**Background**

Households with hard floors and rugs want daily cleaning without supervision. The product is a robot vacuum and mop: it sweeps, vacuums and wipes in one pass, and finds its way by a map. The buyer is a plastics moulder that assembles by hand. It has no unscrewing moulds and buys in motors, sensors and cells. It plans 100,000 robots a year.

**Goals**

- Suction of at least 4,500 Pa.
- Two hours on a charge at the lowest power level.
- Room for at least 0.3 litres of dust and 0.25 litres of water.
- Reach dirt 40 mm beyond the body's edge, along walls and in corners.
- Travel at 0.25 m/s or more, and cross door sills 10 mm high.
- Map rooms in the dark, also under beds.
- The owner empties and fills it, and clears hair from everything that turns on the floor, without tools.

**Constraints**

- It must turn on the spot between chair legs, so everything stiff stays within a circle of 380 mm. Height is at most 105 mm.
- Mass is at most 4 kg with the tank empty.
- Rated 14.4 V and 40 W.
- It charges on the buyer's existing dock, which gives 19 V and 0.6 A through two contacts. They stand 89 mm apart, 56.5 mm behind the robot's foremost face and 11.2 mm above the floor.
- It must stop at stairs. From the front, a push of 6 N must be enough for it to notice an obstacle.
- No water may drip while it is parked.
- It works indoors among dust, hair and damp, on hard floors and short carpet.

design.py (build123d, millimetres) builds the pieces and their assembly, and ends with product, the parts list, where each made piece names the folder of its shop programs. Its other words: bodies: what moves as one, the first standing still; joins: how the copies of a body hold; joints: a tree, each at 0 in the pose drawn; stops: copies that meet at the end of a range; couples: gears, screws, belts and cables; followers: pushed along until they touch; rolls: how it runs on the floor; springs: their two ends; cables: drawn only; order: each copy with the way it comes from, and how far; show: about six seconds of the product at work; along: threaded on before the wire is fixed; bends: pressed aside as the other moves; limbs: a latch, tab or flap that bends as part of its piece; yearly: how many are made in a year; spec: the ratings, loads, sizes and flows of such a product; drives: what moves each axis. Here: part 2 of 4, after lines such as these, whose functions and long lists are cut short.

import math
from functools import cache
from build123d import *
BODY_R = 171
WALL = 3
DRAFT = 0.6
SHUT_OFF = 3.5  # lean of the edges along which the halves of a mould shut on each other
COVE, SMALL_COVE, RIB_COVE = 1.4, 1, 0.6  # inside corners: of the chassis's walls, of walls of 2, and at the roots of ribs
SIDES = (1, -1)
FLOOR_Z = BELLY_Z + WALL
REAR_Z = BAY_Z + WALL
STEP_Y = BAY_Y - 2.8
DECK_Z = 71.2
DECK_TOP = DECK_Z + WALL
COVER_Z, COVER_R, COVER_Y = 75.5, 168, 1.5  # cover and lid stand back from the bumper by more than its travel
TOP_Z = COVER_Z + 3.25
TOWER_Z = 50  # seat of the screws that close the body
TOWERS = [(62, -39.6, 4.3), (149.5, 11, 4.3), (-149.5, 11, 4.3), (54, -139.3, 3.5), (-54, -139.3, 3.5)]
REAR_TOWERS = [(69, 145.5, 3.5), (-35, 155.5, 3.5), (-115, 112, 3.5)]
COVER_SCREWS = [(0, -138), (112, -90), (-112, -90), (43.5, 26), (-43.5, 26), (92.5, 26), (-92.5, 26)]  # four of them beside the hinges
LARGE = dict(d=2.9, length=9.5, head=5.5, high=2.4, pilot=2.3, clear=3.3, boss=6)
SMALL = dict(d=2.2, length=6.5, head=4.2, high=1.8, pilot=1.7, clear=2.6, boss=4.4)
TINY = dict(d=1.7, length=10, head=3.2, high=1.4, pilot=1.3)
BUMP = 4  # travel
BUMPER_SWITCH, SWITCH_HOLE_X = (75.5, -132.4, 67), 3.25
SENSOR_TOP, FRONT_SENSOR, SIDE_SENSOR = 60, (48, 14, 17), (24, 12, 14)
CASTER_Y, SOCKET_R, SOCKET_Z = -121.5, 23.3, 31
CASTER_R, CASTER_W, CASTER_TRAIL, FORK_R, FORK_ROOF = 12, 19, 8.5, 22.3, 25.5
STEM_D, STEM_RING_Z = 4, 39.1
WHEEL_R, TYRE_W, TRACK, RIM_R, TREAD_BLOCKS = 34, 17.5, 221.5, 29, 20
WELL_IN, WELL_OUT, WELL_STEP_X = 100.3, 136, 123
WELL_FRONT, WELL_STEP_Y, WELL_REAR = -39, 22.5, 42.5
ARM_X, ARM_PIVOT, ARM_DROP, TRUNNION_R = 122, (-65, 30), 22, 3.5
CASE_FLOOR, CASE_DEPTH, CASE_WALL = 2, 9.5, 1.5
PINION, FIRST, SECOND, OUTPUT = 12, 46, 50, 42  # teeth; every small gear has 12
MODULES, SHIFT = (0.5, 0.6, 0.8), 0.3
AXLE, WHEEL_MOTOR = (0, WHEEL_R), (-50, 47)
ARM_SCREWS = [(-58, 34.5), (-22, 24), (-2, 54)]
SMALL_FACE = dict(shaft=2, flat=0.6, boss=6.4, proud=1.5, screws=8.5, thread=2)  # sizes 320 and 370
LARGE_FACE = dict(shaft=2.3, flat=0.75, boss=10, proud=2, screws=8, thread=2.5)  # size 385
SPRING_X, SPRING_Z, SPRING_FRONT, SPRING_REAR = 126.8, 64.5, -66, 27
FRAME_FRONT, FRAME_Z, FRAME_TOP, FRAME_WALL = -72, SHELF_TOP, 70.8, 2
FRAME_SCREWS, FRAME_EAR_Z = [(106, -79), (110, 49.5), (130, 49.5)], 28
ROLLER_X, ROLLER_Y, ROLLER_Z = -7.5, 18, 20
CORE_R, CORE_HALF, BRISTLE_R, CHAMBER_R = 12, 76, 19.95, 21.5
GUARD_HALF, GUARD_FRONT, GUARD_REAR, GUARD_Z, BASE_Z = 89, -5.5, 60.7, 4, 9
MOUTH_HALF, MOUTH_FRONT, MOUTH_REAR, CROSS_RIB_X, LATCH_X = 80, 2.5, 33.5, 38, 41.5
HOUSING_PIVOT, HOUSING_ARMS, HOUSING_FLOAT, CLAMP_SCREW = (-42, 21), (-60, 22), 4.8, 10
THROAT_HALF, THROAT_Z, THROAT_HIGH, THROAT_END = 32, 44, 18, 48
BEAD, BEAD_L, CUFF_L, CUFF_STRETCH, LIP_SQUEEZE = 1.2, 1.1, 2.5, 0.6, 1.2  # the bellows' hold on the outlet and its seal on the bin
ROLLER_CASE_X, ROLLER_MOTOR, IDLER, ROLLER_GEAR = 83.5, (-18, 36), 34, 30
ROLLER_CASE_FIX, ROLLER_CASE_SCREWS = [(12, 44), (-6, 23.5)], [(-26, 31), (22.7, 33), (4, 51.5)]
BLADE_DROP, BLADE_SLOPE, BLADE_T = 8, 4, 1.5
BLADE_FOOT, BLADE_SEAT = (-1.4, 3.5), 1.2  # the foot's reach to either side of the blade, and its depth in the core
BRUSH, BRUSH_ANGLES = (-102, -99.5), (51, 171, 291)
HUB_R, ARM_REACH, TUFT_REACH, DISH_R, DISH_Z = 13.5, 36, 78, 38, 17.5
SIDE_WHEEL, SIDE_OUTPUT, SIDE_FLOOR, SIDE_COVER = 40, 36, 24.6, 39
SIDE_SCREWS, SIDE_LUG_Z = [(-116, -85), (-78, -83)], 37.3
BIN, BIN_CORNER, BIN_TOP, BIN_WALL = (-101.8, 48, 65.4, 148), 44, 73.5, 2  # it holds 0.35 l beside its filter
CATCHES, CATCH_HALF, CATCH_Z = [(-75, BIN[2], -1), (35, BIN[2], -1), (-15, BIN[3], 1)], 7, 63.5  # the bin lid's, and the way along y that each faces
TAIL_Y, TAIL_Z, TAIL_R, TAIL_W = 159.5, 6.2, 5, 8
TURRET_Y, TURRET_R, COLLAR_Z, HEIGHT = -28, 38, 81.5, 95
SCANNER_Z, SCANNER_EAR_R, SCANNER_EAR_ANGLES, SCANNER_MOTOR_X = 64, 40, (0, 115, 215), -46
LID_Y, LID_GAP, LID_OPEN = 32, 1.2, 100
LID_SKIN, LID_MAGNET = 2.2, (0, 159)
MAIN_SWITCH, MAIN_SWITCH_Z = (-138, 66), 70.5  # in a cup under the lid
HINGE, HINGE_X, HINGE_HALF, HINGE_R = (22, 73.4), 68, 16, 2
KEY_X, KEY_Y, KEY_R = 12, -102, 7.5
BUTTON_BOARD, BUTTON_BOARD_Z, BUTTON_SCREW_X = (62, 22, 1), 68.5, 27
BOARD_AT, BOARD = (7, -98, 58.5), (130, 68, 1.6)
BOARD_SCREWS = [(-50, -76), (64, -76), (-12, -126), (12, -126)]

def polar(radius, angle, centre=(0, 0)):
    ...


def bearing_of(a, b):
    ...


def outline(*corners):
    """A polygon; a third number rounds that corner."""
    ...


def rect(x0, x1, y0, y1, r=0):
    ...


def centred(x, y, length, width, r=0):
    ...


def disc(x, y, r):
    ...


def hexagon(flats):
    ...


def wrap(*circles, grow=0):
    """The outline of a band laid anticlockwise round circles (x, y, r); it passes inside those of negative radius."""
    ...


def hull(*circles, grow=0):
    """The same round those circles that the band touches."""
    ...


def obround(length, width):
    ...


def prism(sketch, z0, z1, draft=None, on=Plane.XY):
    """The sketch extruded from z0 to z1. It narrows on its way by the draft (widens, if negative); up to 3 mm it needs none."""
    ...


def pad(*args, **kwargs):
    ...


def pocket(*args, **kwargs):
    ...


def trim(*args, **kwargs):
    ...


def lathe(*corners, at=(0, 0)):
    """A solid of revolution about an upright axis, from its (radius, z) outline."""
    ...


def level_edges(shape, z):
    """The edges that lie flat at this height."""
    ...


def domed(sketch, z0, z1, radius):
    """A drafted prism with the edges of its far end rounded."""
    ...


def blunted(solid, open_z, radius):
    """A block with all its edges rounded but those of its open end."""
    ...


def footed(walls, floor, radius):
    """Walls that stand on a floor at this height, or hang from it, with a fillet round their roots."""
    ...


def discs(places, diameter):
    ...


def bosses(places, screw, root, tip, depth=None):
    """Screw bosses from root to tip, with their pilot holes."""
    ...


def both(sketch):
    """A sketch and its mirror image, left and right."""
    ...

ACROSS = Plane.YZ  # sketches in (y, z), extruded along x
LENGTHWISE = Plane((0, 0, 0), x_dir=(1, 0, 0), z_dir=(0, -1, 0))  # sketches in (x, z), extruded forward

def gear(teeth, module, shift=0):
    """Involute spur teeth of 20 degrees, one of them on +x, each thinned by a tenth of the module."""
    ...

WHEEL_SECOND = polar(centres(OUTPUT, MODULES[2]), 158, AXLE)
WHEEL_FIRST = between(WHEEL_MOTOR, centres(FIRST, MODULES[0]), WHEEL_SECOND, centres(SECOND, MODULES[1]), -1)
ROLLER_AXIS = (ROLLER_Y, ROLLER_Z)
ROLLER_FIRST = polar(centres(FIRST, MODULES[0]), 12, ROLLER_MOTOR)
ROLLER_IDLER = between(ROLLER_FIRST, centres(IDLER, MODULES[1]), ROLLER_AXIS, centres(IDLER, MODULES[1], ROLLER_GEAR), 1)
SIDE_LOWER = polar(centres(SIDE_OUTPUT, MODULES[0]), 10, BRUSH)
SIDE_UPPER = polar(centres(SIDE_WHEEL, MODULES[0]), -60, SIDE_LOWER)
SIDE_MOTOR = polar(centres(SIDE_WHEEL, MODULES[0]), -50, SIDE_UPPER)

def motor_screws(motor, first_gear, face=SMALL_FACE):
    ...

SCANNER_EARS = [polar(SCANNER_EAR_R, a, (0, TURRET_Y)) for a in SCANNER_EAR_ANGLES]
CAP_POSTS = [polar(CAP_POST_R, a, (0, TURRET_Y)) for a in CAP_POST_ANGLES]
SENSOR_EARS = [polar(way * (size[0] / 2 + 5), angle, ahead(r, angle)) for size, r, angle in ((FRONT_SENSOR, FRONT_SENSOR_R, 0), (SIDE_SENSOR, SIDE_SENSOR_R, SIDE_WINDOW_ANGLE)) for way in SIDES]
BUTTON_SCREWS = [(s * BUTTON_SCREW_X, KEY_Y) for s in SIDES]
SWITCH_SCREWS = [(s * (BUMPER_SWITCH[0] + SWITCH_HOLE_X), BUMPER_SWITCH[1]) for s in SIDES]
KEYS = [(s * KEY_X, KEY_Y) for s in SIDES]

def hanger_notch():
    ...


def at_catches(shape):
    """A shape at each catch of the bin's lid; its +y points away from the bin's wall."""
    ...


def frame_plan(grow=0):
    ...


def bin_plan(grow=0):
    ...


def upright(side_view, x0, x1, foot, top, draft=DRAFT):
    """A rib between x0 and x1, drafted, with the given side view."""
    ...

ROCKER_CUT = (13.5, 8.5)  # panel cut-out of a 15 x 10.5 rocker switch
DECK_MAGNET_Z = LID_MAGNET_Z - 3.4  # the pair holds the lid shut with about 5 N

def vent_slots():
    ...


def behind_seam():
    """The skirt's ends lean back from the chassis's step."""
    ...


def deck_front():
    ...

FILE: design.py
def make_top_shell():
    lean = lambda z: (z - REAR_Z) * math.tan(math.radians(DRAFT))
    inner, hinge_y = BODY_R - WALL, HINGE[0]
    with BuildPart() as shell:
        # rear skirt with the rim on which the lid lies, and the deck
        add(lathe((inner, REAR_Z), (BODY_R, REAR_Z), (BODY_R - lean(COVER_Z), COVER_Z, 1.2), (inner - 0.6, COVER_Z), (inner - 0.6, DECK_TOP), (0, DECK_TOP), (0, DECK_Z), (inner - lean(DECK_Z), DECK_Z, COVE)))
        add(behind_seam(), mode=Mode.INTERSECT)
        pad(deck_front(), DECK_Z, DECK_TOP)
        pocket(centred(0, BODY_R, 50, 12, 3), DECK_TOP, COVER_Z + 0.1)  # a finger's way under the lid
        for s in SIDES:
            pocket(vent_slots(), s * 150, s * 175, 0, ACROSS)

        pad([rect(inner - 12, inner + 1, -1, 1).moved(Rot(0, 0, a)) for a in (9, 56, 100, 146, 171)], DECK_Z + 0.1, DECK_Z - 24)  # gussets

        # openings
        pocket([bin_plan(0.9) + at_catches(rect(-CATCH_HALF - 3.6, CATCH_HALF + 3.6, -1, 5)), disc(0, TURRET_Y, 31.5), *discs(KEYS, 12)], DECK_Z - 0.1, DECK_TOP + 0.1)
        pocket(hanger_notch(), REAR_Z, REAR_Z + 3, 0)
        saddles = both(centred(HINGE_X, hinge_y, 2 * HINGE_HALF + 10, 14, 1))
        pad(saddles, DECK_TOP - 0.1, COVER_Z - 0.1)
        pad(saddles, DECK_Z + 0.1, DECK_Z - 2.6)
        pocket(both(rect(HINGE_X - HINGE_HALF - 0.45, HINGE_X + HINGE_HALF + 0.45, hinge_y - 4.8, hinge_y + 27)), COVER_Z, DECK_Z - 2.7)
        for s in SIDES:
            pocket(wrap((*HINGE, HINGE_R - 0.05), (hinge_y, COVER_Z + 2, HINGE_R + 0.05)), s * HINGE_X - HINGE_HALF - 3.5, s * HINGE_X + HINGE_HALF + 3.5, 0, ACROSS)

        # cups for the main switch and the lid's magnet
        pad(centred(*MAIN_SWITCH, 25, 20, 4), DECK_Z + 0.1, MAIN_SWITCH_Z - 1.8)
        pocket(centred(*MAIN_SWITCH, 21, 16, 2), DECK_TOP + 0.1, MAIN_SWITCH_Z)
        pocket(centred(*MAIN_SWITCH, *ROCKER_CUT), MAIN_SWITCH_Z + 0.1, MAIN_SWITCH_Z - 1.9)
        pad(disc(*LID_MAGNET, 5), DECK_Z + 0.1, DECK_MAGNET_Z - 1.6)
        pocket(disc(*LID_MAGNET, 3.05), DECK_MAGNET_Z + 3, DECK_MAGNET_Z)
        pocket(disc(*LID_MAGNET, 3.8), DECK_TOP + 0.1, DECK_MAGNET_Z + 2.9)

        # cups for the cover's bosses
        pad(discs(COVER_SCREWS, 8.6), DECK_Z + 0.1, DECK_Z - 3)
        pocket(discs(COVER_SCREWS, SMALL["boss"] + 0.6), DECK_TOP + 0.1, DECK_Z - 1)
        pocket(discs(COVER_SCREWS, SMALL["clear"]), DECK_Z - 0.9, DECK_Z - 3.1)

        # what hangs under the deck
        bosses(TOWERS + REAR_TOWERS, LARGE, DECK_Z + 0.1, TOWER_Z + WALL)
        bosses(SCANNER_EARS, SMALL, DECK_Z + 0.1, SCANNER_Z)
        bosses(SENSOR_EARS, SMALL, DECK_Z + 0.1, SENSOR_TOP)
        bosses(BUTTON_SCREWS, SMALL, DECK_Z + 0.1, BUTTON_BOARD_Z + BUTTON_BOARD[2], 5.9)
        x, y, z = BUMPER_SWITCH
        pad(both(centred(x, y, 11.4, 4.6, 1.5)), DECK_Z + 0.1, z + 2.9)  # each bumper switch has a peg and a screw
        pad([disc(s * (x - SWITCH_HOLE_X), y, 0.93) for s in SIDES], z + 3, z - 1, 0)
        pocket(discs(SWITCH_SCREWS, TINY["pilot"]), z + 2.8, DECK_TOP + 0.1, 0)
        throat_top = THROAT_Z + THROAT_HIGH / 2 + (37.7 - HOUSING_PIVOT[0]) * math.sin(math.radians(HOUSING_FLOAT))
        pad(centred(ROLLER_X, 35, 30, 1.8), DECK_Z + 0.1, throat_top)  # stops the roller housing
        pad(both(rect(61, 63, -32, 15.5)) + both(rect(91.5, 93.5, -64, 22.4)), DECK_Z + 0.1, DECK_Z - 6)
    return shell.part


def top_disc():
    return lathe((0, COVER_Z), (COVER_R, COVER_Z), (COVER_R, TOP_Z, 2.5), (0, TOP_Z), at=(0, COVER_Y))


def make_top_cover():
    centre = (0, TURRET_Y)
    with BuildPart() as cover:
        add(top_disc())
        edge = LID_Y - LID_GAP / 2  # bevelled, for the lid to swing past
        trim(outline((-200, COVER_Z), (edge, COVER_Z), (edge, TOP_Z - 1.2), (edge - 1.3, TOP_Z + 0.1), (-200, TOP_Z + 0.1)), -200, 200, 0, ACROSS)
        pad([rect(x - 2.5, x + 2.5, edge - 4, edge) for s in SIDES for x in (s * HINGE_X - 13, s * HINGE_X + 13)], COVER_Z + 0.1, COVER_Z - 0.22)  # stop the open lid
        add(lathe((0, TOP_Z - 1), (TURRET_R + 1.4, TOP_Z - 1), (TURRET_R + 0.2, COLLAR_Z, 1), (0, COLLAR_Z), at=centre))  # the turret's collar
        pocket(disc(*centre, TURRET_R - 1.1), COVER_Z - 0.1, COLLAR_Z - 2)
        pocket([disc(*centre, 31), *discs(CAP_POSTS, LARGE["clear"])], COLLAR_Z - 2.1, COLLAR_Z + 0.1)
        pad((disc(0, BUMP, 158) - disc(0, BUMP, 156.6)) & rect(-200, 200, -200, 14), COVER_Z + 0.1, DECK_TOP)
        pad([disc(x, y, KEY_R + 3) for x, y in KEYS], COVER_Z + 0.1, DECK_TOP + 1)
        pocket(discs(KEYS, 2 * KEY_R + 0.6), TOP_Z + 0.1, DECK_TOP + 0.9)
        bosses(COVER_SCREWS, SMALL, COVER_Z + 0.1, DECK_Z - 1)
    return cover.part


def make_lid():
    with BuildPart() as lid:
        add(top_disc())
        trim(rect(-200, 200, LID_Y + LID_GAP / 2, 200), COVER_Z - 0.1, TOP_Z + 0.1)
        pocket(disc(0, 0, 164.9) & rect(-200, 200, LID_Y + 22.8, 200), COVER_Z - 0.1, TOP_Z - LID_SKIN)
        pad((disc(0, 0, 166.3) - disc(0, 0, 164.9)) & rect(-200, 200, LID_Y + 8, 200), COVER_Z + 0.1, COVER_Z - 1)
        pad(disc(*LID_MAGNET, 4.3) - disc(*LID_MAGNET, 3.05), TOP_Z - LID_SKIN + 0.1, DECK_TOP + 0.4)
        pad(centred(0, LID_Y + 22, 280, 1.4), COVER_Z + 0.1, COVER_Z - 1)
        pad([centred(s * HINGE_X + way * (HINGE_HALF + 0.8), LID_Y + 9, 1.4, 8) for s in SIDES for way in SIDES], COVER_Z + 0.1, COVER_Z - 1)  # locate the hinge arms
    return lid.part


def make_hinge_arm():
    """A swan neck about the hinge's axis; x is rearward, y up. Its leg meets the cover when the lid is open."""
    up, inner, outer = COVER_Z - HINGE[1], 11.6, 15.6
    neck = (disc(0, 0, outer) - disc(0, 0, inner)) & outline((0, up), (0, 0), polar(22, -LID_OPEN), (22, -22), (22, up))
    leg = wrap((0, 0, HINGE_R), (*polar(outer - HINGE_R - 0.1, -LID_OPEN), HINGE_R))
    foot = outline((12.5, up), (12.5, up - 4.5), (15, up - 4.5), (25, up - 1.6), (25, up))
    side = (neck + leg + foot).face()
    side = side.fillet_2d(1.3, [side.vertices().sort_by_distance((*polar(inner, 10 - LID_OPEN), 0))[0]])
    with BuildPart() as arm:
        for way in SIDES:
            pad(side, 0, way * HINGE_HALF)
            pad(disc(0, 0, HINGE_R - 0.17), way * (HINGE_HALF - 0.1), way * (HINGE_HALF + 3), 0)
    return arm.part


def make_turret_cap():
    posts = [(x, y - TURRET_Y) for x, y in CAP_POSTS]
    with BuildPart() as cap:
        add(lathe((0, HEIGHT), (TURRET_R - 0.1, HEIGHT, 2.5), (TURRET_R, HEIGHT - 5.5), (TURRET_R - 2, HEIGHT - 5.5), (TURRET_R - 2.1, HEIGHT - 2.2, 0.8), (0, HEIGHT - 2.2)))
        pad(discs(posts, LARGE["boss"] - 0.1), COLLAR_Z, HEIGHT - 2, -1)
        pocket(discs(posts, LARGE["pilot"] + 0.06), COLLAR_Z, HEIGHT - 3.5)
    return cap.part


def make_keypad():
    keys = [(x, 0) for x, _ in KEYS]
    top = TOP_Z - DECK_TOP + 0.3
    with BuildPart() as keypad:
        pad(obround(2 * KEY_X + 22, 22), 0, 1)
        add([lathe((0, 0.5), (KEY_R, 0.5), (KEY_R - 0.1, top, 0.8), (0, top), at=k) for k in keys])
        pocket(discs(keys, 2 * KEY_R - 3), -0.1, top - 2)
        pad(discs(keys, 3.6), top - 1.9, -0.2)  # plungers
    return keypad.part


def make_button_board():
    with BuildPart() as board:
        with BuildSketch():
            RectangleRounded(*BUTTON_BOARD[:2], 2)
            with Locations([(x, 0) for x, _ in BUTTON_SCREWS]):
                Circle(1.3, mode=Mode.SUBTRACT)
        extrude(amount=BUTTON_BOARD[2])
    return board.part


def main_board_corners():
    x, y = BOARD[0] / 2, BOARD[1] / 2
    return [(-x, y), (-x, 6 - y), (6 - x, -y), (x - 10, -y), (x, 10 - y), (x, y)]


BOARD_HOLES = [(x - BOARD_AT[0], y - BOARD_AT[1]) for x, y in BOARD_SCREWS]


def make_main_board():
    with BuildPart() as board:
        with BuildSketch():
            Polygon(*main_board_corners(), align=None)
            with Locations(BOARD_HOLES):
                Circle(1.3, mode=Mode.SUBTRACT)
        extrude(amount=BOARD[2])
    return board.part


# ---------------------------------------------------------------- gears and gear cases
# All gears and their pins run in grease.
LOW, HIGH = (0.3, 4.5), (5, CASE_DEPTH - 0.2)  # the two planes of gears in a case
PIN_D, PIN_L = 2, 12


def dish_web(z0, z1, hub, rim):
    """Thins a wheel to a web between its hub and its rim."""
    ring = disc(0, 0, rim) - disc(0, 0, hub)
    pocket(ring, z0, z0 + 1.1)
    pocket(ring, z1, z1 - 1.1)


def motor_pinion(shaft, flat, **_):
    with BuildPart() as pinion:
        pad(gear(PINION, MODULES[0], SHIFT) - (disc(0, 0, shaft / 2 - 0.02) & rect(-2, flat, -2, 2)), 0, 4, 0)
    return pinion.part


def make_motor_pinion():
    return motor_pinion(**SMALL_FACE)


def make_roller_pinion():
    return motor_pinion(**LARGE_FACE)


def make_first_gear():
    with BuildPart() as wheel:
        pad(gear(FIRST, MODULES[0], -SHIFT), LOW[0], LOW[1] - 0.4, 0)
        dish_web(LOW[0], LOW[1] - 0.4, 4.8, 9.2)
        pad(gear(PINION, MODULES[1], SHIFT), LOW[1] - 0.5, HIGH[1], 0)
        pocket(disc(0, 0, PIN_D / 2 + 0.06), 0, CASE_DEPTH, 0)
    return wheel.part


def make_second_gear():
    with BuildPart() as wheel:
        pad(gear(SECOND, MODULES[1], -SHIFT), *HIGH, 0)
        dish_web(*HIGH, 6.2, 12.4)
        pad(gear(PINION, MODULES[2], SHIFT), LOW[0], HIGH[0] + 0.1, 0)
        pocket(disc(0, 0, PIN_D / 2 + 0.06), 0, CASE_DEPTH, 0)
    return wheel.part


SHAFT_R, JOURNAL_END, BUSH_END, HEX_FLATS, HEX_END = 3.95, CASE_DEPTH + 1.5, -9, 6.5, -16


def make_output_gear():
    with BuildPart() as wheel:
        pad(gear(OUTPUT, MODULES[2], -SHIFT), *LOW, 0)
        dish_web(*LOW, 6.5, 13.4)
        pad(disc(0, 0, SHAFT_R + 0.03), LOW[0] + 0.1, BUSH_END - 0.2)
        pad(disc(0, 0, SHAFT_R + 0.03), LOW[1] - 0.1, JOURNAL_END)
        pad(hexagon(HEX_FLATS), HEX_END, BUSH_END, -DRAFT)
        pocket(disc(0, 0, 2.1), JOURNAL_END, BUSH_END + 1)
        pocket(disc(0, 0, LARGE["pilot"] / 2), HEX_END, BUSH_END + 1.1, 0)
    return wheel.part


def make_idler_gear():
    with BuildPart() as wheel:
        pad(gear(IDLER, MODULES[1], -SHIFT), *HIGH, 0)
        dish_web(*HIGH, 4, 7.6)
        pocket(disc(0, 0, PIN_D / 2 + 0.06), 0, CASE_DEPTH, 0)
    return wheel.part


SOCKET_END, SQUARE = -7.4, 6
SOCKET_FLOOR = -2.2  # the roller's tip stops on it


def make_roller_gear():
    with BuildPart() as wheel:
        pad(gear(ROLLER_GEAR, MODULES[1], SHIFT), *HIGH, 0)
        pad(disc(0, 0, ROLLER_BUSH[0] / 2 - 0.04), 0.3, SOCKET_END, 0)
        pad(disc(0, 0, 7.2), 0.2, HIGH[0] + 0.1, -1)
        pocket(centred(0, 0, SQUARE + 0.2, SQUARE + 0.2, 0.3), SOCKET_END, SOCKET_FLOOR)
        pocket(disc(0, 0, 4.6), HIGH[1], SOCKET_FLOOR + 2)
    return wheel.part


def motor_holes(motor, first_gear, face=SMALL_FACE):
    return [disc(*motor, face["boss"] / 2 + 0.05), *discs(motor_screws(motor, first_gear, face), face["thread"] + 0.3)]


def gear_case(plan, pins, screws, motor, face=SMALL_FACE):
    """The tray of a gear case: floor, wall, bosses for its cover, seats for its pins and its motor."""
    pad(plan(0), CASE_DEPTH, -CASE_FLOOR)
    add(domed(plan(-CASE_WALL), CASE_DEPTH, 0, CASE_WALL / 2), mode=Mode.SUBTRACT)
    bosses(screws, SMALL, -0.1, CASE_DEPTH, 8)
    pocket(discs(pins, PIN_D), 0, -1.25)
    pocket(disc(*pins[0], 4.1) - disc(*pins[0], 2), 0, -0.5)  # clears the first gear's gate
    pocket(motor_holes(motor, pins[0], face), 0.1, -CASE_FLOOR - 0.1)


def gear_cover(plan, pins, screws, motor):
    top = CASE_DEPTH + CASE_FLOOR
    pad(plan, CASE_DEPTH, top)
    pad(disc(*motor, 1.5), CASE_DEPTH + 0.1, LOW[1] + 0.5)  # keeps the pinion on its shaft
    slot = obround(PIN_D + 0.3, PIN_D + 0.04).moved(Pos(*pins[1], 0) * Rot(0, 0, bearing_of(*pins)))
    pocket([disc(*pins[0], PIN_D / 2 + 0.02), slot], CASE_DEPTH, CASE_DEPTH + 1.3)
    pocket(disc(*pins[1], 4.7) - disc(*pins[1], 2.5), CASE_DEPTH, CASE_DEPTH + 0.5)  # clears the gear's gate
    pocket(discs(screws, SMALL["clear"]), CASE_DEPTH - 0.1, top + 0.1)
    pocket(discs(screws, SMALL["head"] + 0.5), top + 0.1, top - 0.6)


# ---------------------------------------------------------------- drive wheels
def arm_plan(grow):
    return wrap((*ARM_PIVOT, 6.5), (-31, 19.5, -4), (*AXLE, 19.6), (*ARM_SCREWS[2], 3.5), (*WHEEL_SECOND, 17.8), (*WHEEL_MOTOR, 12.8), grow=grow)


def horn_plan():
    """The ear that carries the spring's peg."""
    return wrap((SPRING_FRONT, SPRING_Z, 3.4), (-60, 44, 4), (-54, 56, 3))


def skid_plan():
    """A band across the arm's underside."""
    return (arm_plan(0.7) - arm_plan(-0.5)) & rect(-20, -10, 0, WHEEL_R)


@cache
def make_left_arm_case():
    with BuildPart() as case:
        gear_case(arm_plan, [WHEEL_FIRST, WHEEL_SECOND], ARM_SCREWS, WHEEL_MOTOR)
        pad(horn_plan() - arm_plan(-1), 0, -CASE_FLOOR)
        pad(skid_plan(), CASE_DEPTH, -CASE_FLOOR)
        pad(disc(SPRING_FRONT, SPRING_Z, 1.48), CASE_DEPTH + 1.5, -0.1, -0.8)
        pad(disc(*ARM_PIVOT, TRUNNION_R), -CASE_FLOOR + 0.1, -CASE_FLOOR - 3.4, 0)
        pocket(disc(*ARM_PIVOT, 1.8), 0.1, -CASE_FLOOR - 1.8)
        add(footed(prism(disc(*AXLE, 7.8), -CASE_FLOOR + 0.1, BUSH_END), -CASE_FLOOR, SMALL_COVE))
        pocket(disc(*AXLE, 5.96), BUSH_END, -1, 0)  # seat of the bush, 8 x 12 x 8, which the wheel shuts in
        pocket(disc(*AXLE, 4.5), -1.1, 0.1)
        pad(disc(*AXLE, 19) - disc(*AXLE, 17.6), -CASE_FLOOR + 0.1, -CASE_FLOOR - 2.5)  # keeps hair from the axle
        fillet([e for e in level_edges(case.part, -CASE_FLOOR) if abs(math.dist(tuple(e @ 0.5)[:2], AXLE) - 17.6) < 0.01 and e.length > 100], RIB_COVE)
    return case.part


@cache
def make_left_arm_cover():
    top = CASE_DEPTH + CASE_FLOOR
    with BuildPart() as cover:
        gear_cover(arm_plan(0) + horn_plan() + skid_plan(), [WHEEL_FIRST, WHEEL_SECOND], ARM_SCREWS, WHEEL_MOTOR)
        pad(disc(*ARM_PIVOT, 5), top - 0.1, top + 1.7)
        pad(disc(*ARM_PIVOT, TRUNNION_R), top + 1.6, top + 4.7, 0)
        pocket(disc(*ARM_PIVOT, 1.9), CASE_DEPTH, top + 3)
        pad(disc(*AXLE, 6), top - 0.1, top + 1.2)
        pocket(disc(*AXLE, SHAFT_R + 0.1), CASE_DEPTH, top)
        pocket(disc(SPRING_FRONT, SPRING_Z, 1.55), CASE_DEPTH - 0.1, top + 0.1)
    return cover.part


def make_right_arm_case():
    return mirror(make_left_arm_case(), Plane.XY)


def make_right_arm_cover():
    return mirror(make_left_arm_cover(), Plane.XY)


WHEEL_AT = TRACK / 2 - ARM_X  # the tyre's middle, from the case's floor


def rim_profile(half):
    """The rim's outer face, with the ridge that keys the tyre."""
    return [(RIM_R - 0.15, -half), (RIM_R, -1.5), (RIM_R + 0.8, -1), (RIM_R + 0.8, 1), (RIM_R, 1.5), (RIM_R - 0.15, half)]


def make_wheel():
    half, seat = TYRE_W / 2, HEX_END - WHEEL_AT
    with BuildPart() as wheel:
        add(lathe((0, seat - 1.5), (3.3, seat - 1.5), (3.4, -half), *rim_profile(half), (RIM_R - 2, half), (RIM_R - 2.3, 2 - half, SMALL_COVE), (5.85, 2 - half, SMALL_COVE), (5.6, BUSH_END - WHEEL_AT - 0.2), (0, BUSH_END - WHEEL_AT - 0.2)))
        pad([rect(5, RIM_R - 1.5, -0.7, 0.7).moved(Rot(0, 0, 60 * k)) for k in range(6)], 1 - half, 0)
        flanks = [f for f in wheel.faces().filter_by(GeomType.PLANE) if abs(f.normal_at().Z) < 0.1]
        fillet([e for f in flanks for e in f.edges() if (e @ 0.5).Z < -0.1], RIB_COVE)
        pocket(hexagon(HEX_FLATS + 0.1), seat, half, -DRAFT)
        pocket(disc(0, 0, LARGE["clear"] / 2), seat - 1.6, seat + 0.1)
    return wheel.part


def make_tyre():
    half, step = TYRE_W / 2, 360 / TREAD_BLOCKS
    block = (disc(0, 0, WHEEL_R) - disc(0, 0, RIM_R + 2)) & outline((0, 0), polar(40, -0.36 * step), polar(40, 0.36 * step))
    with BuildPart() as tyre:
        add(lathe(*rim_profile(half), (WHEEL_R - 2.1, half), (WHEEL_R - 1.9, 0), (WHEEL_R - 2.1, -half)))
        for way, offset in ((1, 0), (-1, step / 2)):
            one = prism(block, 0, way * (half - 0.2))[0]
            add([one.moved(Rot(0, 0, offset + k * step)) for k in range(TREAD_BLOCKS)])
    return tyre.part


def hook_window():
    return rect(SPRING_X - 1.6, SPRING_X + 1.6, SPRING_REAR - 1.5, SPRING_REAR + 4.5)


def frame_ears():
    return [wrap((x, y, 4), (x, y - math.copysign(6, y), 4.1)) for x, y in FRAME_SCREWS]


KEEPER_X, KEEPER_Z, ARM_STOP_Y = 118.3, ARM_PIVOT[1] + TRUNNION_R + 0.15, -0.9  # the ribs in a wheel frame
TYRE_GAP = 1.6  # between the tread and the frame's roof


def frame_notches():
    """The motor's way, and the notch over the outer trunnion."""
    motor, trunnion = rect(WELL_IN - FRAME_WALL, 104, -64, -29.5), rect(WELL_OUT - 2.5, WELL_OUT + FRAME_WALL + 0.5, FRAME_FRONT - FRAME_WALL - 0.5, ARM_PIVOT[0] + 7.4)
    return prism(motor, 61, FRAME_Z - 0.1, -SHUT_OFF) + prism(trunnion, KEEPER_Z, FRAME_Z - 0.1, -SHUT_OFF)


@cache
def make_left_wheel_frame():
    side = lambda w: outline((FRAME_FRONT - 5, 20), (WELL_REAR + 5, 20), (WELL_REAR + 5, FRAME_TOP - 20 - 1.4 * w), (WELL_REAR - 15, FRAME_TOP - w, 12), (FRAME_FRONT - 5, FRAME_TOP - w))
    room = prism(frame_plan(), FRAME_Z - 0.1, FRAME_TOP)[0] & prism(side(FRAME_WALL), 90, 150, 0, ACROSS)[0]
    room = blunted(room.solid(), FRAME_Z - 0.1, 0.9)
    on_rib = lambda edge: abs((edge @ 0.5).X - KEEPER_X) < 1.2 or abs((edge @ 0.5).Y - ARM_STOP_Y) < 1.3
    with BuildPart() as frame:
        pad(frame_plan(FRAME_WALL), FRAME_Z, FRAME_TOP + 1)
        trim(side(0), 90, 150, 0, ACROSS)
        pad(frame_ears(), FRAME_EAR_Z, FRAME_EAR_Z + 2.4)
        add(room, mode=Mode.SUBTRACT)
        pocket(discs(FRAME_SCREWS, LARGE["clear"]), FRAME_EAR_Z - 0.1, FRAME_EAR_Z + 2.5)
        add(frame_notches(), mode=Mode.SUBTRACT)
        pad(rect(KEEPER_X - 1.1, KEEPER_X + 1.1, FRAME_FRONT - 1, ARM_PIVOT[0] + 1.8), FRAME_TOP - 1, KEEPER_Z)  # over the inner trunnion
        pad(rect(131.6, WELL_OUT + 0.2, ARM_STOP_Y - 1.2, ARM_STOP_Y + 1.2), FRAME_TOP - 1, ARM_SCREWS[2][1] + 3.5)  # stops the arm under the robot's weight
        fillet(frame.edges().filter_by(GeomType.ELLIPSE).filter_by(on_rib), RIB_COVE)  # the two ribs' roots
        pocket(rect(SPRING_X - 4.4, SPRING_X + 4.4, SPRING_FRONT - 2.5, SPRING_REAR - 1.5), FRAME_TOP + 0.1, FRAME_TOP - 3, 0)
        over_tyre = disc(*AXLE, WHEEL_R + TYRE_GAP) & rect(-WHEEL_R, WHEEL_R, FRAME_TOP - 2 * FRAME_WALL, FRAME_TOP)
        pocket(over_tyre, (TRACK - TYRE_W) / 2 - 0.2, (TRACK + TYRE_W) / 2 + TYRE_GAP, 0, ACROSS)  # under load the tyre leans outward
        # the spring's eye hooks over a bar between two cheeks
        cheeks = [rect(SPRING_X + s * 2.6 - 1, SPRING_X + s * 2.6 + 1, SPRING_REAR - 1.5, WELL_REAR) for s in SIDES]
        add([cheek & prism(side(FRAME_WALL / 2), 90, 150, 0, ACROSS)[0] for cheek in prism(cheeks, FRAME_TOP - 1, SPRING_Z - 3, 0)])
        pocket(hook_window(), SPRING_Z - 3, FRAME_TOP + 1, 0)
        pad(centred(SPRING_X, SPRING_REAR, 4, 3), SPRING_Z - 1.5, SPRING_Z + 1.5, 0)
    return frame.part


def make_right_wheel_frame():
    return mirror(make_left_wheel_frame(), Plane.YZ)


# ---------------------------------------------------------------- caster and tail roller
def fork_slot(w):
    half = CASTER_W / 2 + 0.8 + w
    return rect(-half, half, CASTER_TRAIL - CASTER_R - 0.9 - w, 30, 3 + w)


def pin_notch(s):
    """Open to the floor; the pin's end stands in it."""
    return prism(wrap((CASTER_TRAIL, CASTER_R, 2.3), (CASTER_TRAIL, 2, 2.5)), s * 24, s * 12.6, DRAFT, ACROSS)[0]


def make_caster_fork():
    bowl = lambda w: lathe((0, 4.4 + w), (FORK_R - w - 0.1, 4.4 + w, 15.5 - w), (FORK_R - w + 0.1, 24 + w), (0, 24 + w))
    box = prism(fork_slot(2.16), 4, FORK_ROOF + 2)[0]
    with BuildPart(mode=Mode.PRIVATE) as hollow:
        add(bowl(2) - box)
        fillet(hollow.edges().filter_by(GeomType.BSPLINE) + hollow.edges().filter_by(Axis.X).group_by(Axis.Z)[0], SMALL_COVE)
    with BuildPart() as fork:
        add(bowl(0))
        add(hollow.part, mode=Mode.SUBTRACT)
        add(box & prism(disc(0, 0, FORK_R - 0.7), 20, FORK_ROOF + 2)[0])
        add(footed(prism(disc(0, 0, 4.2), FORK_ROOF + 1, SOCKET_Z - 0.1), FORK_ROOF + 2, RIB_COVE))
        add(domed(fork_slot(0.1), 4, FORK_ROOF, SMALL_COVE), mode=Mode.SUBTRACT)
        pocket(disc(0, 0, STEM_D / 2 - 0.03), FORK_ROOF - 0.1, SOCKET_Z, 0)
        pocket(disc(CASTER_TRAIL, CASTER_R, 1.48), -20, 20, 0, ACROSS)
        add([pin_notch(s) for s in SIDES], mode=Mode.SUBTRACT)
        add((bowl(0) - bowl(0.5)) & Compound(prism([centred(x, -15, 0.8, 18) for x in (-9, 0, 9)], 3, 18, 0)), mode=Mode.SUBTRACT)  # grooves in the dome
    return fork.part


def barrel(radius, width, bore, crown):
    """A roller with a crowned tread, bored straight through."""
    half = width / 2
    tread = Edge.make_three_point_arc((radius - crown, -half), (radius, 0), (radius - crown, half))
    rest = Wire.make_polygon([(radius - crown, half), (bore / 2, half), (bore / 2, -half), (radius - crown, -half)], close=False)
    return Solid.revolve(Face(Wire([tread, *rest.edges()])).moved(Plane.XZ.location), 360, Axis.Z)


def make_caster_roller():
    with BuildPart() as roller:
        add(barrel(CASTER_R, CASTER_W, 3.2, 2))
        for way in SIDES:
            pocket(disc(0, 0, CASTER_R - 3.5) - disc(0, 0, 3.3), way * CASTER_W / 2, way * 1, 1.5)
            pocket(disc(0, 0, 1.6), 0, way * CASTER_W / 2, -DRAFT)
    return roller.part


def make_tail_roller():
    with BuildPart() as roller:
        add(barrel(TAIL_R, TAIL_W, 2.2, 1))
    return roller.part


STEM_L, STEM_HEAD, STEM_GROOVE, STEM_GROOVE_W = 16.6, (7, 1.4), 3.2, 1.2  # groove for an O-ring 3.2 x 0.8, which lets a hand pull the caster out


def make_caster_stem():
    groove = STEM_RING_Z - FORK_ROOF
    r, (head, high) = STEM_D / 2, STEM_HEAD
    with BuildPart() as stem:
        add(lathe((0, -high), (head / 2, -high, 0.4), (head / 2, 0), (r, 0), (r, groove), (STEM_GROOVE / 2, groove), (STEM_GROOVE / 2, groove + STEM_GROOVE_W), (r, groove + STEM_GROOVE_W), (r, STEM_L - 0.3), (r - 0.3, STEM_L), (0, STEM_L)))
    return stem.part


# ---------------------------------------------------------------- main roller
HOUSING_LEFT, HOUSING_RIGHT = ROLLER_X + GUARD_HALF, ROLLER_X - GUARD_HALF
HOOK_X, LATCH_Y, LUG_Y = 62, 59.2, 51  # the guard's front hooks, the bar that its latches catch, the housing's lugs
HOOK_TIP, HOOK_Z, GUARD_STOP_X = GUARD_FRONT - 0.5, BASE_Z + 2.35, 80
ROLLER_BUSH, BUSH_BOSS_R = (12, 16, 5), 9.7


def guard_plan(grow=0):
    return rect(HOUSING_RIGHT - grow, HOUSING_LEFT + grow, GUARD_FRONT - grow, GUARD_REAR + grow, 5.2 + grow)


def chamber(w, foot):
    r = CHAMBER_R + w
    return wrap((ROLLER_Y, ROLLER_Z, r), (ROLLER_Y, -10, r + 0.4)) & rect(-20, 60, foot, 60)


def throat(w, foot):
    """The funnel that leads the air from the chamber's back up to the outlet."""
    top = THROAT_Z + THROAT_HIGH / 2 - 2 + w
    across = outline((ROLLER_X - 66 - w, foot), (ROLLER_X + 66 + w, foot), (ROLLER_X + 65 + w, 24), (ROLLER_X + THROAT_HALF + w, top, 3 + w), (ROLLER_X - THROAT_HALF - w, top, 3 + w), (ROLLER_X - 65 - w, 24))
    along = outline((12, foot), (42 + w + (9 - foot) * 0.012, foot), (41.5 + w, top + 1), (29 - w, top + 1), (12, 30))
    return prism(across, -60, 0, 0, LENGTHWISE)[0] & prism(along, -90, 90, 0, ACROSS)[0]


def throat_plan(grow):
    return centred(ROLLER_X, THROAT_Z, 2 * THROAT_HALF + 2 * grow, THROAT_HIGH + 2 * grow, 5 + grow)


def latch_slots():
    return prism([rect(ROLLER_X + s * LATCH_X - 11, ROLLER_X + s * LATCH_X + 11, 51.5, LATCH_Y) for s in SIDES], BASE_Z + 2, BASE_Z - 0.1, -1)

def make_roller_housing():
    pivot_y, pivot_z = HOUSING_PIVOT
    length = lambda w: prism(guard_plan(-w), BASE_Z - w, 46)[0]
    off_centre = lambda edge: abs((edge @ 0.5).X - ROLLER_X)
    with BuildPart(mode=Mode.PRIVATE) as room:
        add(prism(chamber(0, BASE_Z - 1), -100, 90, 0, ACROSS)[0] & length(2))
        fillet([e for e in room.edges() if off_centre(e) > GUARD_HALF - 5 and (e @ 0.5).Z > BASE_Z and (e @ 0.5).Y > 0], SMALL_COVE)
    with BuildPart(mode=Mode.PRIVATE) as funnel:
        add(throat(0, BASE_Z - 1))
        fillet([e for e in funnel.edges() if (e @ 0.5).Z > BASE_Z and (e @ 0.5).Y > ROLLER_Y and abs((e % 0.5).X) > 0.01], SMALL_COVE)
    with BuildPart() as housing:
        add(prism(chamber(2.2, BASE_Z) + rect(0, 70, BASE_Z, BASE_Z + 2), -100, 90, 0, ACROSS)[0] & length(0))
        add(throat(2, BASE_Z + 1))
        fillet([e for e in level_edges(housing.part, BASE_Z + 2) if (e @ 0.5).Y < THROAT_END and off_centre(e) < GUARD_HALF - 5], SMALL_COVE)
        on_chamber = [e for e in housing.edges() if abs(math.dist(tuple(e @ 0.5)[1:], ROLLER_AXIS) - CHAMBER_R - 2.2) < 0.01]
        fillet([e for e in on_chamber if (e @ 0.5).Z > ROLLER_Z + 5 and off_centre(e) < 70], SMALL_COVE)
        pad(throat_plan(0), -THROAT_END, -40, -DRAFT, LENGTHWISE)
        fillet(housing.edges().sort_by_distance((ROLLER_X, 43, THROAT_Z - THROAT_HIGH / 2))[0], 0.5)  # the outlet's root, short of the cuff
        pad(throat_plan(BEAD), -THROAT_END, BEAD_L - THROAT_END, 0, LENGTHWISE)  # the bellows' cuff lies behind this bead
        (y0, z0), (y1, z1) = ROLLER_CASE_FIX  # bosses for the gear case
        add(upright(wrap((y0, z0, 2.3), (y0 + 1, z0 - 6, 3.6)), HOUSING_LEFT - 8, HOUSING_LEFT - 0.05, z0 - 10, z0 + 2.4))
        add(upright(outline((y1 - 2.4, pivot_z), (0, pivot_z), (0, z1 + 2.4), (y1 - 2.3, z1 + 2.4, 2)), HOUSING_LEFT - 8, HOUSING_LEFT - 0.05, pivot_z, z1 + 2.4))
        for x in HOUSING_ARMS:
            side = outline((pivot_y, pivot_z - 2), (-16, 16.5), (-3, 16.5), (-3, 27), (-25, pivot_z + 1.4), (pivot_y, pivot_z + 1.4))
            web = centred(x, -25, 2.6, 50)
            add([half & prism(side, x - 2, x + 2, 0, ACROSS)[0] for half in prism(web, pivot_z, 28) + prism(web, pivot_z, 15)])
            pad(disc(pivot_y, pivot_z, 2.2), x - 4.6, x + 4.6, 0, ACROSS)
        for s, x in ((1, HOUSING_LEFT), (-1, HOUSING_RIGHT)):  # lugs that rest on the chassis
            pad(centred(x - s * 1.1, LUG_Y, 2.4, 6), BASE_Z, FLOOR_Z, 0)
            pad(centred(x + s * 1.35, LUG_Y, 7.3, 6), FLOOR_Z, FLOOR_Z + 2)
        add(room.part, mode=Mode.SUBTRACT)
        add(funnel.part, mode=Mode.SUBTRACT)
        pocket(throat_plan(-1.8), -THROAT_END - 0.1, -39, DRAFT, LENGTHWISE)
        # the idle end's pocket, and the drive end's notch
        pad([centred(HOUSING_RIGHT + 4.9, ROLLER_Y + way * 8.2, 7.2, 2) for way in SIDES], ROLLER_Z + 20.5, BASE_Z + 0.5)
        pad(centred(HOUSING_RIGHT + 5.2, ROLLER_Y, 6.6, 1.6), ROLLER_Z + 22, ROLLER_Z + 7.1)
        fillet([e for e in housing.edges() if abs((e @ 0.5).X - HOUSING_RIGHT - 2.2) < 0.3 and abs((e @ 0.5).Y - ROLLER_Y) < 10 and abs((e % 0.5).Z) > 0.99], RIB_COVE)
        pocket(wrap((ROLLER_Y, ROLLER_Z, BUSH_BOSS_R + 0.1), (ROLLER_Y, 0, BUSH_BOSS_R + 0.5)), HOUSING_LEFT - 4, HOUSING_LEFT + 1, 0, ACROSS)
        pocket(discs(ROLLER_CASE_FIX, SMALL["pilot"]), HOUSING_LEFT, HOUSING_LEFT - 6, 0, ACROSS)
        add(latch_slots(), mode=Mode.SUBTRACT)
        pocket([centred(ROLLER_X + s * HOOK_X, BASE_Z + 3.5, 9, 3) for s in SIDES], 2, 7, 0, LENGTHWISE)
    return housing.part


def latch_window(x):
    return rect(x - 14, x + 14, 53.2, GUARD_REAR + 2, 1)


def guard_latch(side_view, x):
    """Its sides lean, for the steel that rises into its loop."""
    return upright(side_view, x - 9.6, x + 9.6, 6, 20.2, SHUT_OFF)


def make_roller_guard():
    skin = lambda w: outline((GUARD_FRONT - 1, GUARD_Z + 3 + w), (MOUTH_FRONT - 1.5, GUARD_Z + w, 8), (44, GUARD_Z + w, 30), (GUARD_REAR + 1, GUARD_Z + 3.2 + w), (GUARD_REAR + 1, 12), (GUARD_FRONT - 1, 12))
    with BuildPart() as guard:
        pad(guard_plan(), BASE_Z, 2)
        trim(skin(0), -110, 100, 0, ACROSS)
        add([land & prism(skin(-0.4), -110, 100, 0, ACROSS)[0] for land in prism(guard_plan(-0.5) & (rect(-200, 200, 0.5, 70) - centred(ROLLER_X, 35, 2 * MOUTH_HALF + 1, 80)), BASE_Z, 2)])  # the ends stand 0.4 lower, to slide on carpet
        add(prism(guard_plan(-2), BASE_Z + 0.1, 2)[0] & prism(skin(1.8), -110, 100, 0, ACROSS)[0], mode=Mode.SUBTRACT)
        pad(centred(HOUSING_RIGHT + 5, ROLLER_Y, 7, 2), GUARD_Z + 1, BASE_Z)  # bears the roller's idle end
        pocket(rect(ROLLER_X - MOUTH_HALF, ROLLER_X + MOUTH_HALF, MOUTH_FRONT, MOUTH_REAR, 0.8), GUARD_Z - 1, GUARD_Z + 2.2, 0)
        pad([centred(ROLLER_X + s * CROSS_RIB_X, ROLLER_Y, 2.6, MOUTH_REAR - MOUTH_FRONT + 2) for s in SIDES], GUARD_Z - 0.5, GUARD_Z + 2)
        pocket(rect(ROLLER_X - MOUTH_HALF, ROLLER_X + MOUTH_HALF, MOUTH_REAR - 0.1, MOUTH_REAR + 7.7), GUARD_Z - 1, GUARD_Z + 0.6)  # seat of the scraper
        for s in SIDES:
            x = ROLLER_X + s * LATCH_X
            pocket(latch_window(x), BASE_Z + 0.1, 2, -DRAFT)
            spring = outline((52, 6.2), (53.2, 6.2), (53.6, 19, 1.6), (57.4, 19, 1.6), (57.7, 6), (58.9, 6), (59, BASE_Z + 2.1), (LATCH_Y + 0.6, BASE_Z + 2.1), (58.8, BASE_Z + 5.5), (58.6, 20.2, 2.8), (52.4, 20.2, 2.8))
            add(guard_latch(spring, x))
            x = ROLLER_X + s * HOOK_X
            hook = outline((-3.6, 6.5), (-2, 6.5), (-2.1, BASE_Z + 4.8), (-4, BASE_Z + 4.8), (HOOK_TIP, HOOK_Z + 1), (HOOK_TIP, HOOK_Z), (-3.4, HOOK_Z), (-3.4, BASE_Z), (-3.6, BASE_Z))
            add(upright(hook, x - 4, x + 4, 6.5, BASE_Z + 4.8))
            x, y = ROLLER_X + s * GUARD_STOP_X, ROLLER_Y + CHAMBER_R - 0.1
            stop = outline((y - 2.2, GUARD_Z + 1), (y + 0.05, GUARD_Z + 1), (y, BASE_Z + 2), (y - 0.7, BASE_Z + 3.2), (y - 2, BASE_Z + 3.2))  # bears on the chamber's back, so that drag can't draw the hooks
            add(upright(stop, x - 4.5, x + 4.5, GUARD_Z + 1, BASE_Z + 3.2))
            pocket(outline(*[polar(3, 30 + 120 * k + 60 * 4, (ROLLER_X + s * 60, 56)) for k in range(3)]), 3, GUARD_Z + 2.5, 0)  # arrow beside the latch, pointing forward
    return guard.part


SCRAPER = [(MOUTH_REAR, GUARD_Z + 0.6), (MOUTH_REAR, 1), (MOUTH_REAR + 1, 1), (MOUTH_REAR + 7.5, GUARD_Z - 0.6), (MOUTH_REAR + 7.5, GUARD_Z + 0.6)]
SCRAPER_HALF = MOUTH_HALF - 0.2


def make_scraper():
    with BuildPart() as scraper:
        pad(outline(*SCRAPER), -SCRAPER_HALF, SCRAPER_HALF, 0, ACROSS)
    return scraper.part


CUFF_Y = THROAT_END - BEAD_L - 0.1


def bellows(wall, rear=BIN[2] + LIP_SQUEEZE):
    """Two folds, neck and a flared lip, as (y, distance from the outlet's outline)."""
    fold = (STEP_Y - 1.2 - THROAT_END - 0.4) / 4
    folds = [(THROAT_END + 0.4 + k * fold, grow + wall) for k, grow in enumerate((BEAD + 0.1, 5, 1, 5, 0))]
    stations = [(CUFF_Y, BEAD + 0.1 + wall), *folds, (STEP_Y + 1, wall - 1.4), (BIN[2] + LIP_SQUEEZE, 1.6 + 0.8 * wall), (rear, 1.6 + 0.8 * wall)]
    return Solid.make_loft([throat_plan(grow).moved(LENGTHWISE.offset(-y).location).outer_wire() for y, grow in dict(stations).items()], ruled=True)


def cuff(grow):
    return prism(throat_plan(grow), CUFF_L - CUFF_Y, -CUFF_Y, 0, LENGTHWISE)[0]


def make_throat_bellows():
    """Its cuff is stretched over the floating outlet's bead, its flange is fast to the chassis, and its lip lies on the bin."""
    wall = 1.4
    with BuildPart() as seal:
        add([bellows(wall), cuff(BEAD + 0.1 + wall)])
        pad(throat_plan(7), 1.2 - STEP_Y, -STEP_Y - 0.15, 0, LENGTHWISE)
        add([bellows(0), cuff(-CUFF_STRETCH)], mode=Mode.SUBTRACT)
    return seal.part


ROLLER_SCREW_SEAT = 0.5  # keeps the screws' tips from the motor's winding


def roller_case_plan(grow):
    return hull((*ROLLER_MOTOR, 12.6), (*ROLLER_AXIS, 12), (*ROLLER_CASE_SCREWS[1], 3.5), (*ROLLER_IDLER, 12.9), (*ROLLER_CASE_SCREWS[2], 3.5), (*ROLLER_FIRST, 14), grow=grow)


def make_roller_gear_case():
    with BuildPart() as case:
        gear_case(roller_case_plan, [ROLLER_FIRST, ROLLER_IDLER], ROLLER_CASE_SCREWS, ROLLER_MOTOR, LARGE_FACE)
        pad([disc(*p, 2.7) - disc(*p, 1.4) for p in motor_screws(ROLLER_MOTOR, ROLLER_FIRST, LARGE_FACE)], -0.1, ROLLER_SCREW_SEAT)
        pad(disc(*ROLLER_IDLER, 1.8), -0.1, HIGH[0] - 0.2)
        pocket(disc(*ROLLER_IDLER, PIN_D / 2), HIGH[0], -1.25, 0)
        pad(disc(*ROLLER_AXIS, BUSH_BOSS_R), -CASE_FLOOR + 0.1, SOCKET_END + 0.4)
        pocket(disc(*ROLLER_AXIS, ROLLER_BUSH[1] / 2 - 0.04), SOCKET_END, -1, 0)  # seat of the bush and of the felt that keeps dust from it
        pocket(disc(*ROLLER_AXIS, ROLLER_BUSH[0] / 2 + 0.3), -1.1, 0.1)
        pocket(discs(ROLLER_CASE_FIX, SMALL["clear"]), 0.1, -CASE_FLOOR - 0.1)
    return case.part


def make_roller_gear_cover():
    with BuildPart() as cover:
        gear_cover(roller_case_plan(0), [ROLLER_FIRST, ROLLER_IDLER], ROLLER_CASE_SCREWS, ROLLER_MOTOR)
        pad(disc(*ROLLER_AXIS, 4.45) - disc(*ROLLER_AXIS, 3), CASE_DEPTH + 0.1, CASE_DEPTH - 2.8)  # carries the roller gear's far end
        pocket(disc(*ROLLER_AXIS, 7.4) - disc(*ROLLER_AXIS, 5.2), CASE_DEPTH, CASE_DEPTH + 0.5)  # clears that gear's gate
    return cover.part


def make_pivot_clamp():
    with BuildPart() as clamp:
        with BuildSketch():
            RectangleRounded(2 * CLAMP_SCREW + 7, 7, 1.5)
            with Locations([(s * CLAMP_SCREW, 0) for s in SIDES]):
                Circle(SMALL["clear"] / 2, mode=Mode.SUBTRACT)
        extrude(amount=1)
    return clamp.part


# The roller's own frame: its axis is x, with the origin in its middle.
BLADE_HALF, BLADE_TIP = 72.5, (16.8, 18.5)  # the blade's reach in its middle and at its ends


def blade_height(x):
    return abs(x) * math.tan(math.radians(BLADE_SLOPE)) - BLADE_DROP


def blade_band(below, above):
    """A chevron along the blade, seen from behind."""
    return outline(*[(x, blade_height(x) + z) for z, xs in ((below, (-BLADE_HALF, 0, BLADE_HALF)), (above, (BLADE_HALF, 0, -BLADE_HALF))) for x in xs])


def blade_foot(outer):
    skin = prism(disc(0, 0, outer) - disc(0, 0, CORE_R - BLADE_SEAT), -80, 80, 0, ACROSS)[0]
    return prism(blade_band(*BLADE_FOOT), 0, -20, 0, LENGTHWISE)[0] & skin


def make_roller_blade():
    """Moulded onto the core with a broad foot; notched in its middle and where the guard's ribs pass."""
    x, (inner, outer), end = CROSS_RIB_X, BLADE_TIP, BLADE_HALF - 0.3
    fins = both(outline((1.4, 5), (end + 0.2, 5), (end, outer), (x + 2.7, 17.7), (x + 2.5, 11.7), (x - 2.5, 11.7), (x - 2.7, 17.6), (1.6, inner)))
    with BuildPart() as blade:
        pad(blade_band(-BLADE_T / 2, BLADE_T / 2), -outer, -5, -DRAFT, LENGTHWISE)
        trim(fins, -15, 5, 0)
        pocket(disc(0, 0, CORE_R - 0.5), -80, 80, 0, ACROSS)
        add(blade_foot(CORE_R + 0.3))
    return blade.part


def chevron(x):
    """How far the bristle rows' root stands behind the roller's lowest line."""
    return -1.6 + 4 * abs(x) / CORE_HALF


def row_root(y0, y1, half, outer):
    band = outline(*[(x, chevron(x) + y) for y, xs in ((y0, (-half, 0, half)), (y1, (half, 0, -half))) for x in xs])
    ring = prism(disc(0, 0, outer) - disc(0, 0, CORE_R - 1.1), -80, 80, 0, ACROSS)[0]
    return prism(band, -15, -5, 0)[0] & ring


def bristle_row(y0, y1, pitch, thick):
    with BuildPart() as row:
        add(row_root(y0, y1, CORE_HALF - 2, CORE_R + 0.5))
        count = int((CORE_HALF - 4) / pitch)
        for_tufts = [k * pitch for k in range(-count, count + 1) if abs(abs(k * pitch) - CROSS_RIB_X) > 2.8]
        tuft = Solid.make_cone(1, thick / 2, BRISTLE_R - CORE_R, Plane((0, 0, -CORE_R), z_dir=(0, 0, -1)))
        add([tuft.moved(Pos(x, 0, 0) * Rot(math.degrees(math.asin((chevron(x) + (y0 + y1) / 2) / CORE_R)), 0, 0)) for x in for_tufts])
    return row.part


def make_soft_bristle_row():
    return bristle_row(0, 2.6, 2.6, 2.5)


def make_stiff_bristle_row():
    return bristle_row(-2.6, 0, 3.2, 2.2)


CORE_BORE = 9.4


def cap_keys(grow=0):
    return both(rect(CORE_BORE - 0.5, CORE_R + 5 * grow, -1.2 - grow, 1.2 + grow))


def make_roller_core():
    with BuildPart() as core:
        pad(disc(0, 0, CORE_R), -CORE_HALF, CORE_HALF, 0, ACROSS)
        for s in SIDES:
            pocket(disc(0, 0, CORE_BORE), s * CORE_HALF, s * (CORE_HALF - 3), 0, ACROSS)
            pocket(disc(0, 0, CORE_BORE), s * (CORE_HALF - 3), s * 1, DRAFT, ACROSS)
            pocket(cap_keys(0.02), s * CORE_HALF, s * (CORE_HALF - 2.5), 0, ACROSS)
        fillet([e for e in core.edges().filter_by(GeomType.CIRCLE) if abs(e.arc_center.X) < 2], SMALL_COVE)
        groove = row_root(-2.65, 2.65, CORE_HALF - 1.9, CORE_R + 1)
        add([groove, groove.moved(Rot(180, 0, 0))], mode=Mode.SUBTRACT)
        seat = blade_foot(CORE_R + 1)
        add([seat, seat.moved(Rot(180, 0, 0))], mode=Mode.SUBTRACT)
    return core.part


def end_cap():
    """Plugs the core and is welded to its end, from which z runs outward."""
    add(lathe((CORE_BORE - 1.6, -3), (CORE_BORE - 0.3, -3), (CORE_BORE - 0.06, -2.6), (CORE_BORE - 0.03, 0), (CORE_R + 1.5, 0), (CORE_R + 1.4, 3.6, 1), (0, 3.6), (0, 1.8), (CORE_BORE - 1.7, 1.8)))
    pad(cap_keys(-0.05), 0.1, -2.3)


CROWN = (9.8, 11.3, 12.2)  # where the square's land begins and ends, and its tip


def make_roller_drive_cap():
    with BuildPart() as cap:
        end_cap()
        # The square that enters the gear is crowned, so that the roller tilts 11 degrees to come out.
        square = centred(0, 0, SQUARE, SQUARE, 0.9)
        pad(square, CROWN[0], CROWN[0] - 2.6, 12)
        pad(square, *CROWN[:2])
        pad(square, *CROWN[1:], 12)
        pad(centred(0, 0, SQUARE - 1.05, SQUARE - 1.05, 0.4), 3.5, CROWN[0] - 2, 0)
        pocket(disc(0, 0, 1.1), 1.7, CROWN[2] + 0.1)
    return cap.part


def make_roller_idle_cap():
    with BuildPart() as cap:
        end_cap()
        pad(disc(0, 0, 3.3), 1.9, -3)
        pad(disc(0, 0, 2.5), 3.5, 5.2)
        pocket(disc(0, 0, 1.48), 5.5, -1.6, 0)
    return cap.part


def make_bearing_block():
    with BuildPart() as block:
        pad(outline((-7, BASE_Z - ROLLER_Z, 1), (7, BASE_Z - ROLLER_Z, 1), (7, 7, 2), (-7, 7, 2)), 4.6, 10.2)
        pocket(disc(0, 0, 3.46), 4.5, 8.4, 0)  # seat of the 683 bearing
        pocket([disc(0, 0, 2.7)], 8.3, 9)
        pocket(centred(0, -7.3, 10, 3.6, 1), 4.5, 8.4)
    return block.part


# ---------------------------------------------------------------- side brush
SIDE_PLANES = (SIDE_FLOOR + 0.3, SIDE_FLOOR + 4.3, SIDE_FLOOR + 8.3)  # undersides of its three wheels
NOSE_Z, SIDE_HEX, SIDE_HEX_END, KNOB_Z, KNOB_END = 18.3, 5, 13.5, 12.3, 11.2


def side_case_plan(grow):
    return hull((*BRUSH, 11.5), (*SIDE_MOTOR, 12.7), (*SIDE_UPPER, 12.6), (*SIDE_LOWER, 12.6), grow=grow)


def side_lugs():
    return [wrap((*p, 4), (*q, 6)) for p, q in zip(SIDE_SCREWS, (BRUSH, SIDE_LOWER))]


def make_side_gear_case():
    with BuildPart() as case:
        pad(side_case_plan(0), SIDE_COVER, SIDE_FLOOR - 1.6)
        pad(side_lugs(), SIDE_LUG_Z, SIDE_COVER)
        add(domed(side_case_plan(-CASE_WALL), SIDE_COVER, SIDE_FLOOR, CASE_WALL / 2), mode=Mode.SUBTRACT)
        add(footed(prism(disc(*BRUSH, 6), SIDE_FLOOR - 1.5, NOSE_Z), SIDE_FLOOR - 1.6, RIB_COVE))
        pocket(disc(*BRUSH, 3.5), NOSE_Z, SIDE_FLOOR + 0.1, 0)
        pad(disc(*SIDE_UPPER, 2.3), SIDE_FLOOR - 0.1, SIDE_PLANES[1] - 0.2)
        pad(disc(*SIDE_MOTOR, 1.5), SIDE_FLOOR - 0.1, SIDE_PLANES[2] - 0.6)  # keeps the pinion on its shaft
        pad(disc(*SIDE_LOWER, 2.3), SIDE_FLOOR - 1.5, SIDE_FLOOR - 2.25)
        pocket(disc(*SIDE_UPPER, PIN_D / 2), SIDE_PLANES[1], SIDE_PLANES[1] - 1.9, 0)
        pocket(disc(*SIDE_LOWER, PIN_D / 2), SIDE_FLOOR, SIDE_FLOOR - 1.25, 0)
        pocket(discs(SIDE_SCREWS, LARGE["clear"]), SIDE_LUG_Z - 0.1, SIDE_COVER + 0.1)
    return case.part


SIDE_PINS = [(*SIDE_LOWER, SIDE_FLOOR - 1.25), (*SIDE_UPPER, SIDE_PLANES[1] - 1.9)]


def make_side_gear_cover():
    top = SIDE_COVER + CASE_FLOOR
    with BuildPart() as cover:
        pad(side_case_plan(0) + side_lugs(), SIDE_COVER, top)
        for (x, y, foot), wheel in zip(SIDE_PINS, SIDE_PLANES[1:]):
            pad(disc(x, y, 2.1), SIDE_COVER + 0.1, wheel + 3.7)
            pocket(disc(x, y, PIN_D / 2 + 0.02), wheel, foot + PIN_L + 0.1, 0)
        pad(disc(*polar(3.2, 190, BRUSH), 2.1), SIDE_PLANES[0] + 3.7, SIDE_COVER + 0.1, -DRAFT)  # takes the push when a brush is snapped on
        pocket(motor_holes(SIDE_MOTOR, SIDE_UPPER) + discs(SIDE_SCREWS, LARGE["clear"]), SIDE_COVER - 0.1, top + 0.1)
    return cover.part


def make_side_gear():
    with BuildPart() as wheel:
        pad(gear(PINION, MODULES[0], SHIFT), 0, 4.1, 0)
        pad(gear(SIDE_WHEEL, MODULES[0], -SHIFT), 4, 7.5, 0)
        pocket(disc(0, 0, 7.8) - disc(0, 0, 4.2), 7.5, 6)
        pocket(disc(0, 0, PIN_D / 2 + 0.06), -1, 8, 0)
    return wheel.part


def make_side_output_gear():
    foot = SIDE_PLANES[0] - 0.1
    with BuildPart() as wheel:
        pad(gear(SIDE_OUTPUT, MODULES[0], -SHIFT), foot, foot + 3.6, 0)
        pad(disc(0, 0, 3.42), foot + 0.1, NOSE_Z - 1, 0)
        pad(hexagon(SIDE_HEX), NOSE_Z - 0.9, SIDE_HEX_END, 0)
        add(lathe((0, SIDE_HEX_END + 0.1), (2, SIDE_HEX_END + 0.1), (2, KNOB_Z + 0.25), (2.45, KNOB_Z), (2.45, KNOB_Z - 0.4), (1.8, KNOB_END), (0, KNOB_END)))  # the brush snaps over this knob
        pocket(disc(0, 0, 1.7), foot + 3.6, NOSE_Z)
    return wheel.part


ARM_DROOP, ARM_ROOT = 12, 14.6  # slope of the brush's arms, and the height at which they would meet the axis
DROOP = Pos(0, 0, ARM_ROOT) * Rot(0, ARM_DROOP, 0)


def tuft_root(end):
    return prism(rect(ARM_REACH - 10, end, -1.5, 1.5), -0.6, 0.4)[0]


def tuft_roots(end=ARM_REACH + 0.5):
    return [tuft_root(end).moved(Rot(0, 0, a) * DROOP) for a in BRUSH_ANGLES]


def hub_outside():
    return prism(hexagon(9), NOSE_Z - 1, SIDE_HEX_END - 0.1)[0]


def make_brush_hub():
    """The hard socket that takes the drive's torque; the brush is moulded round it."""
    with BuildPart() as hub:
        add(hub_outside())
        pocket(hexagon(SIDE_HEX + 0.06), NOSE_Z, SIDE_HEX_END - 0.2, 0)
    return hub.part
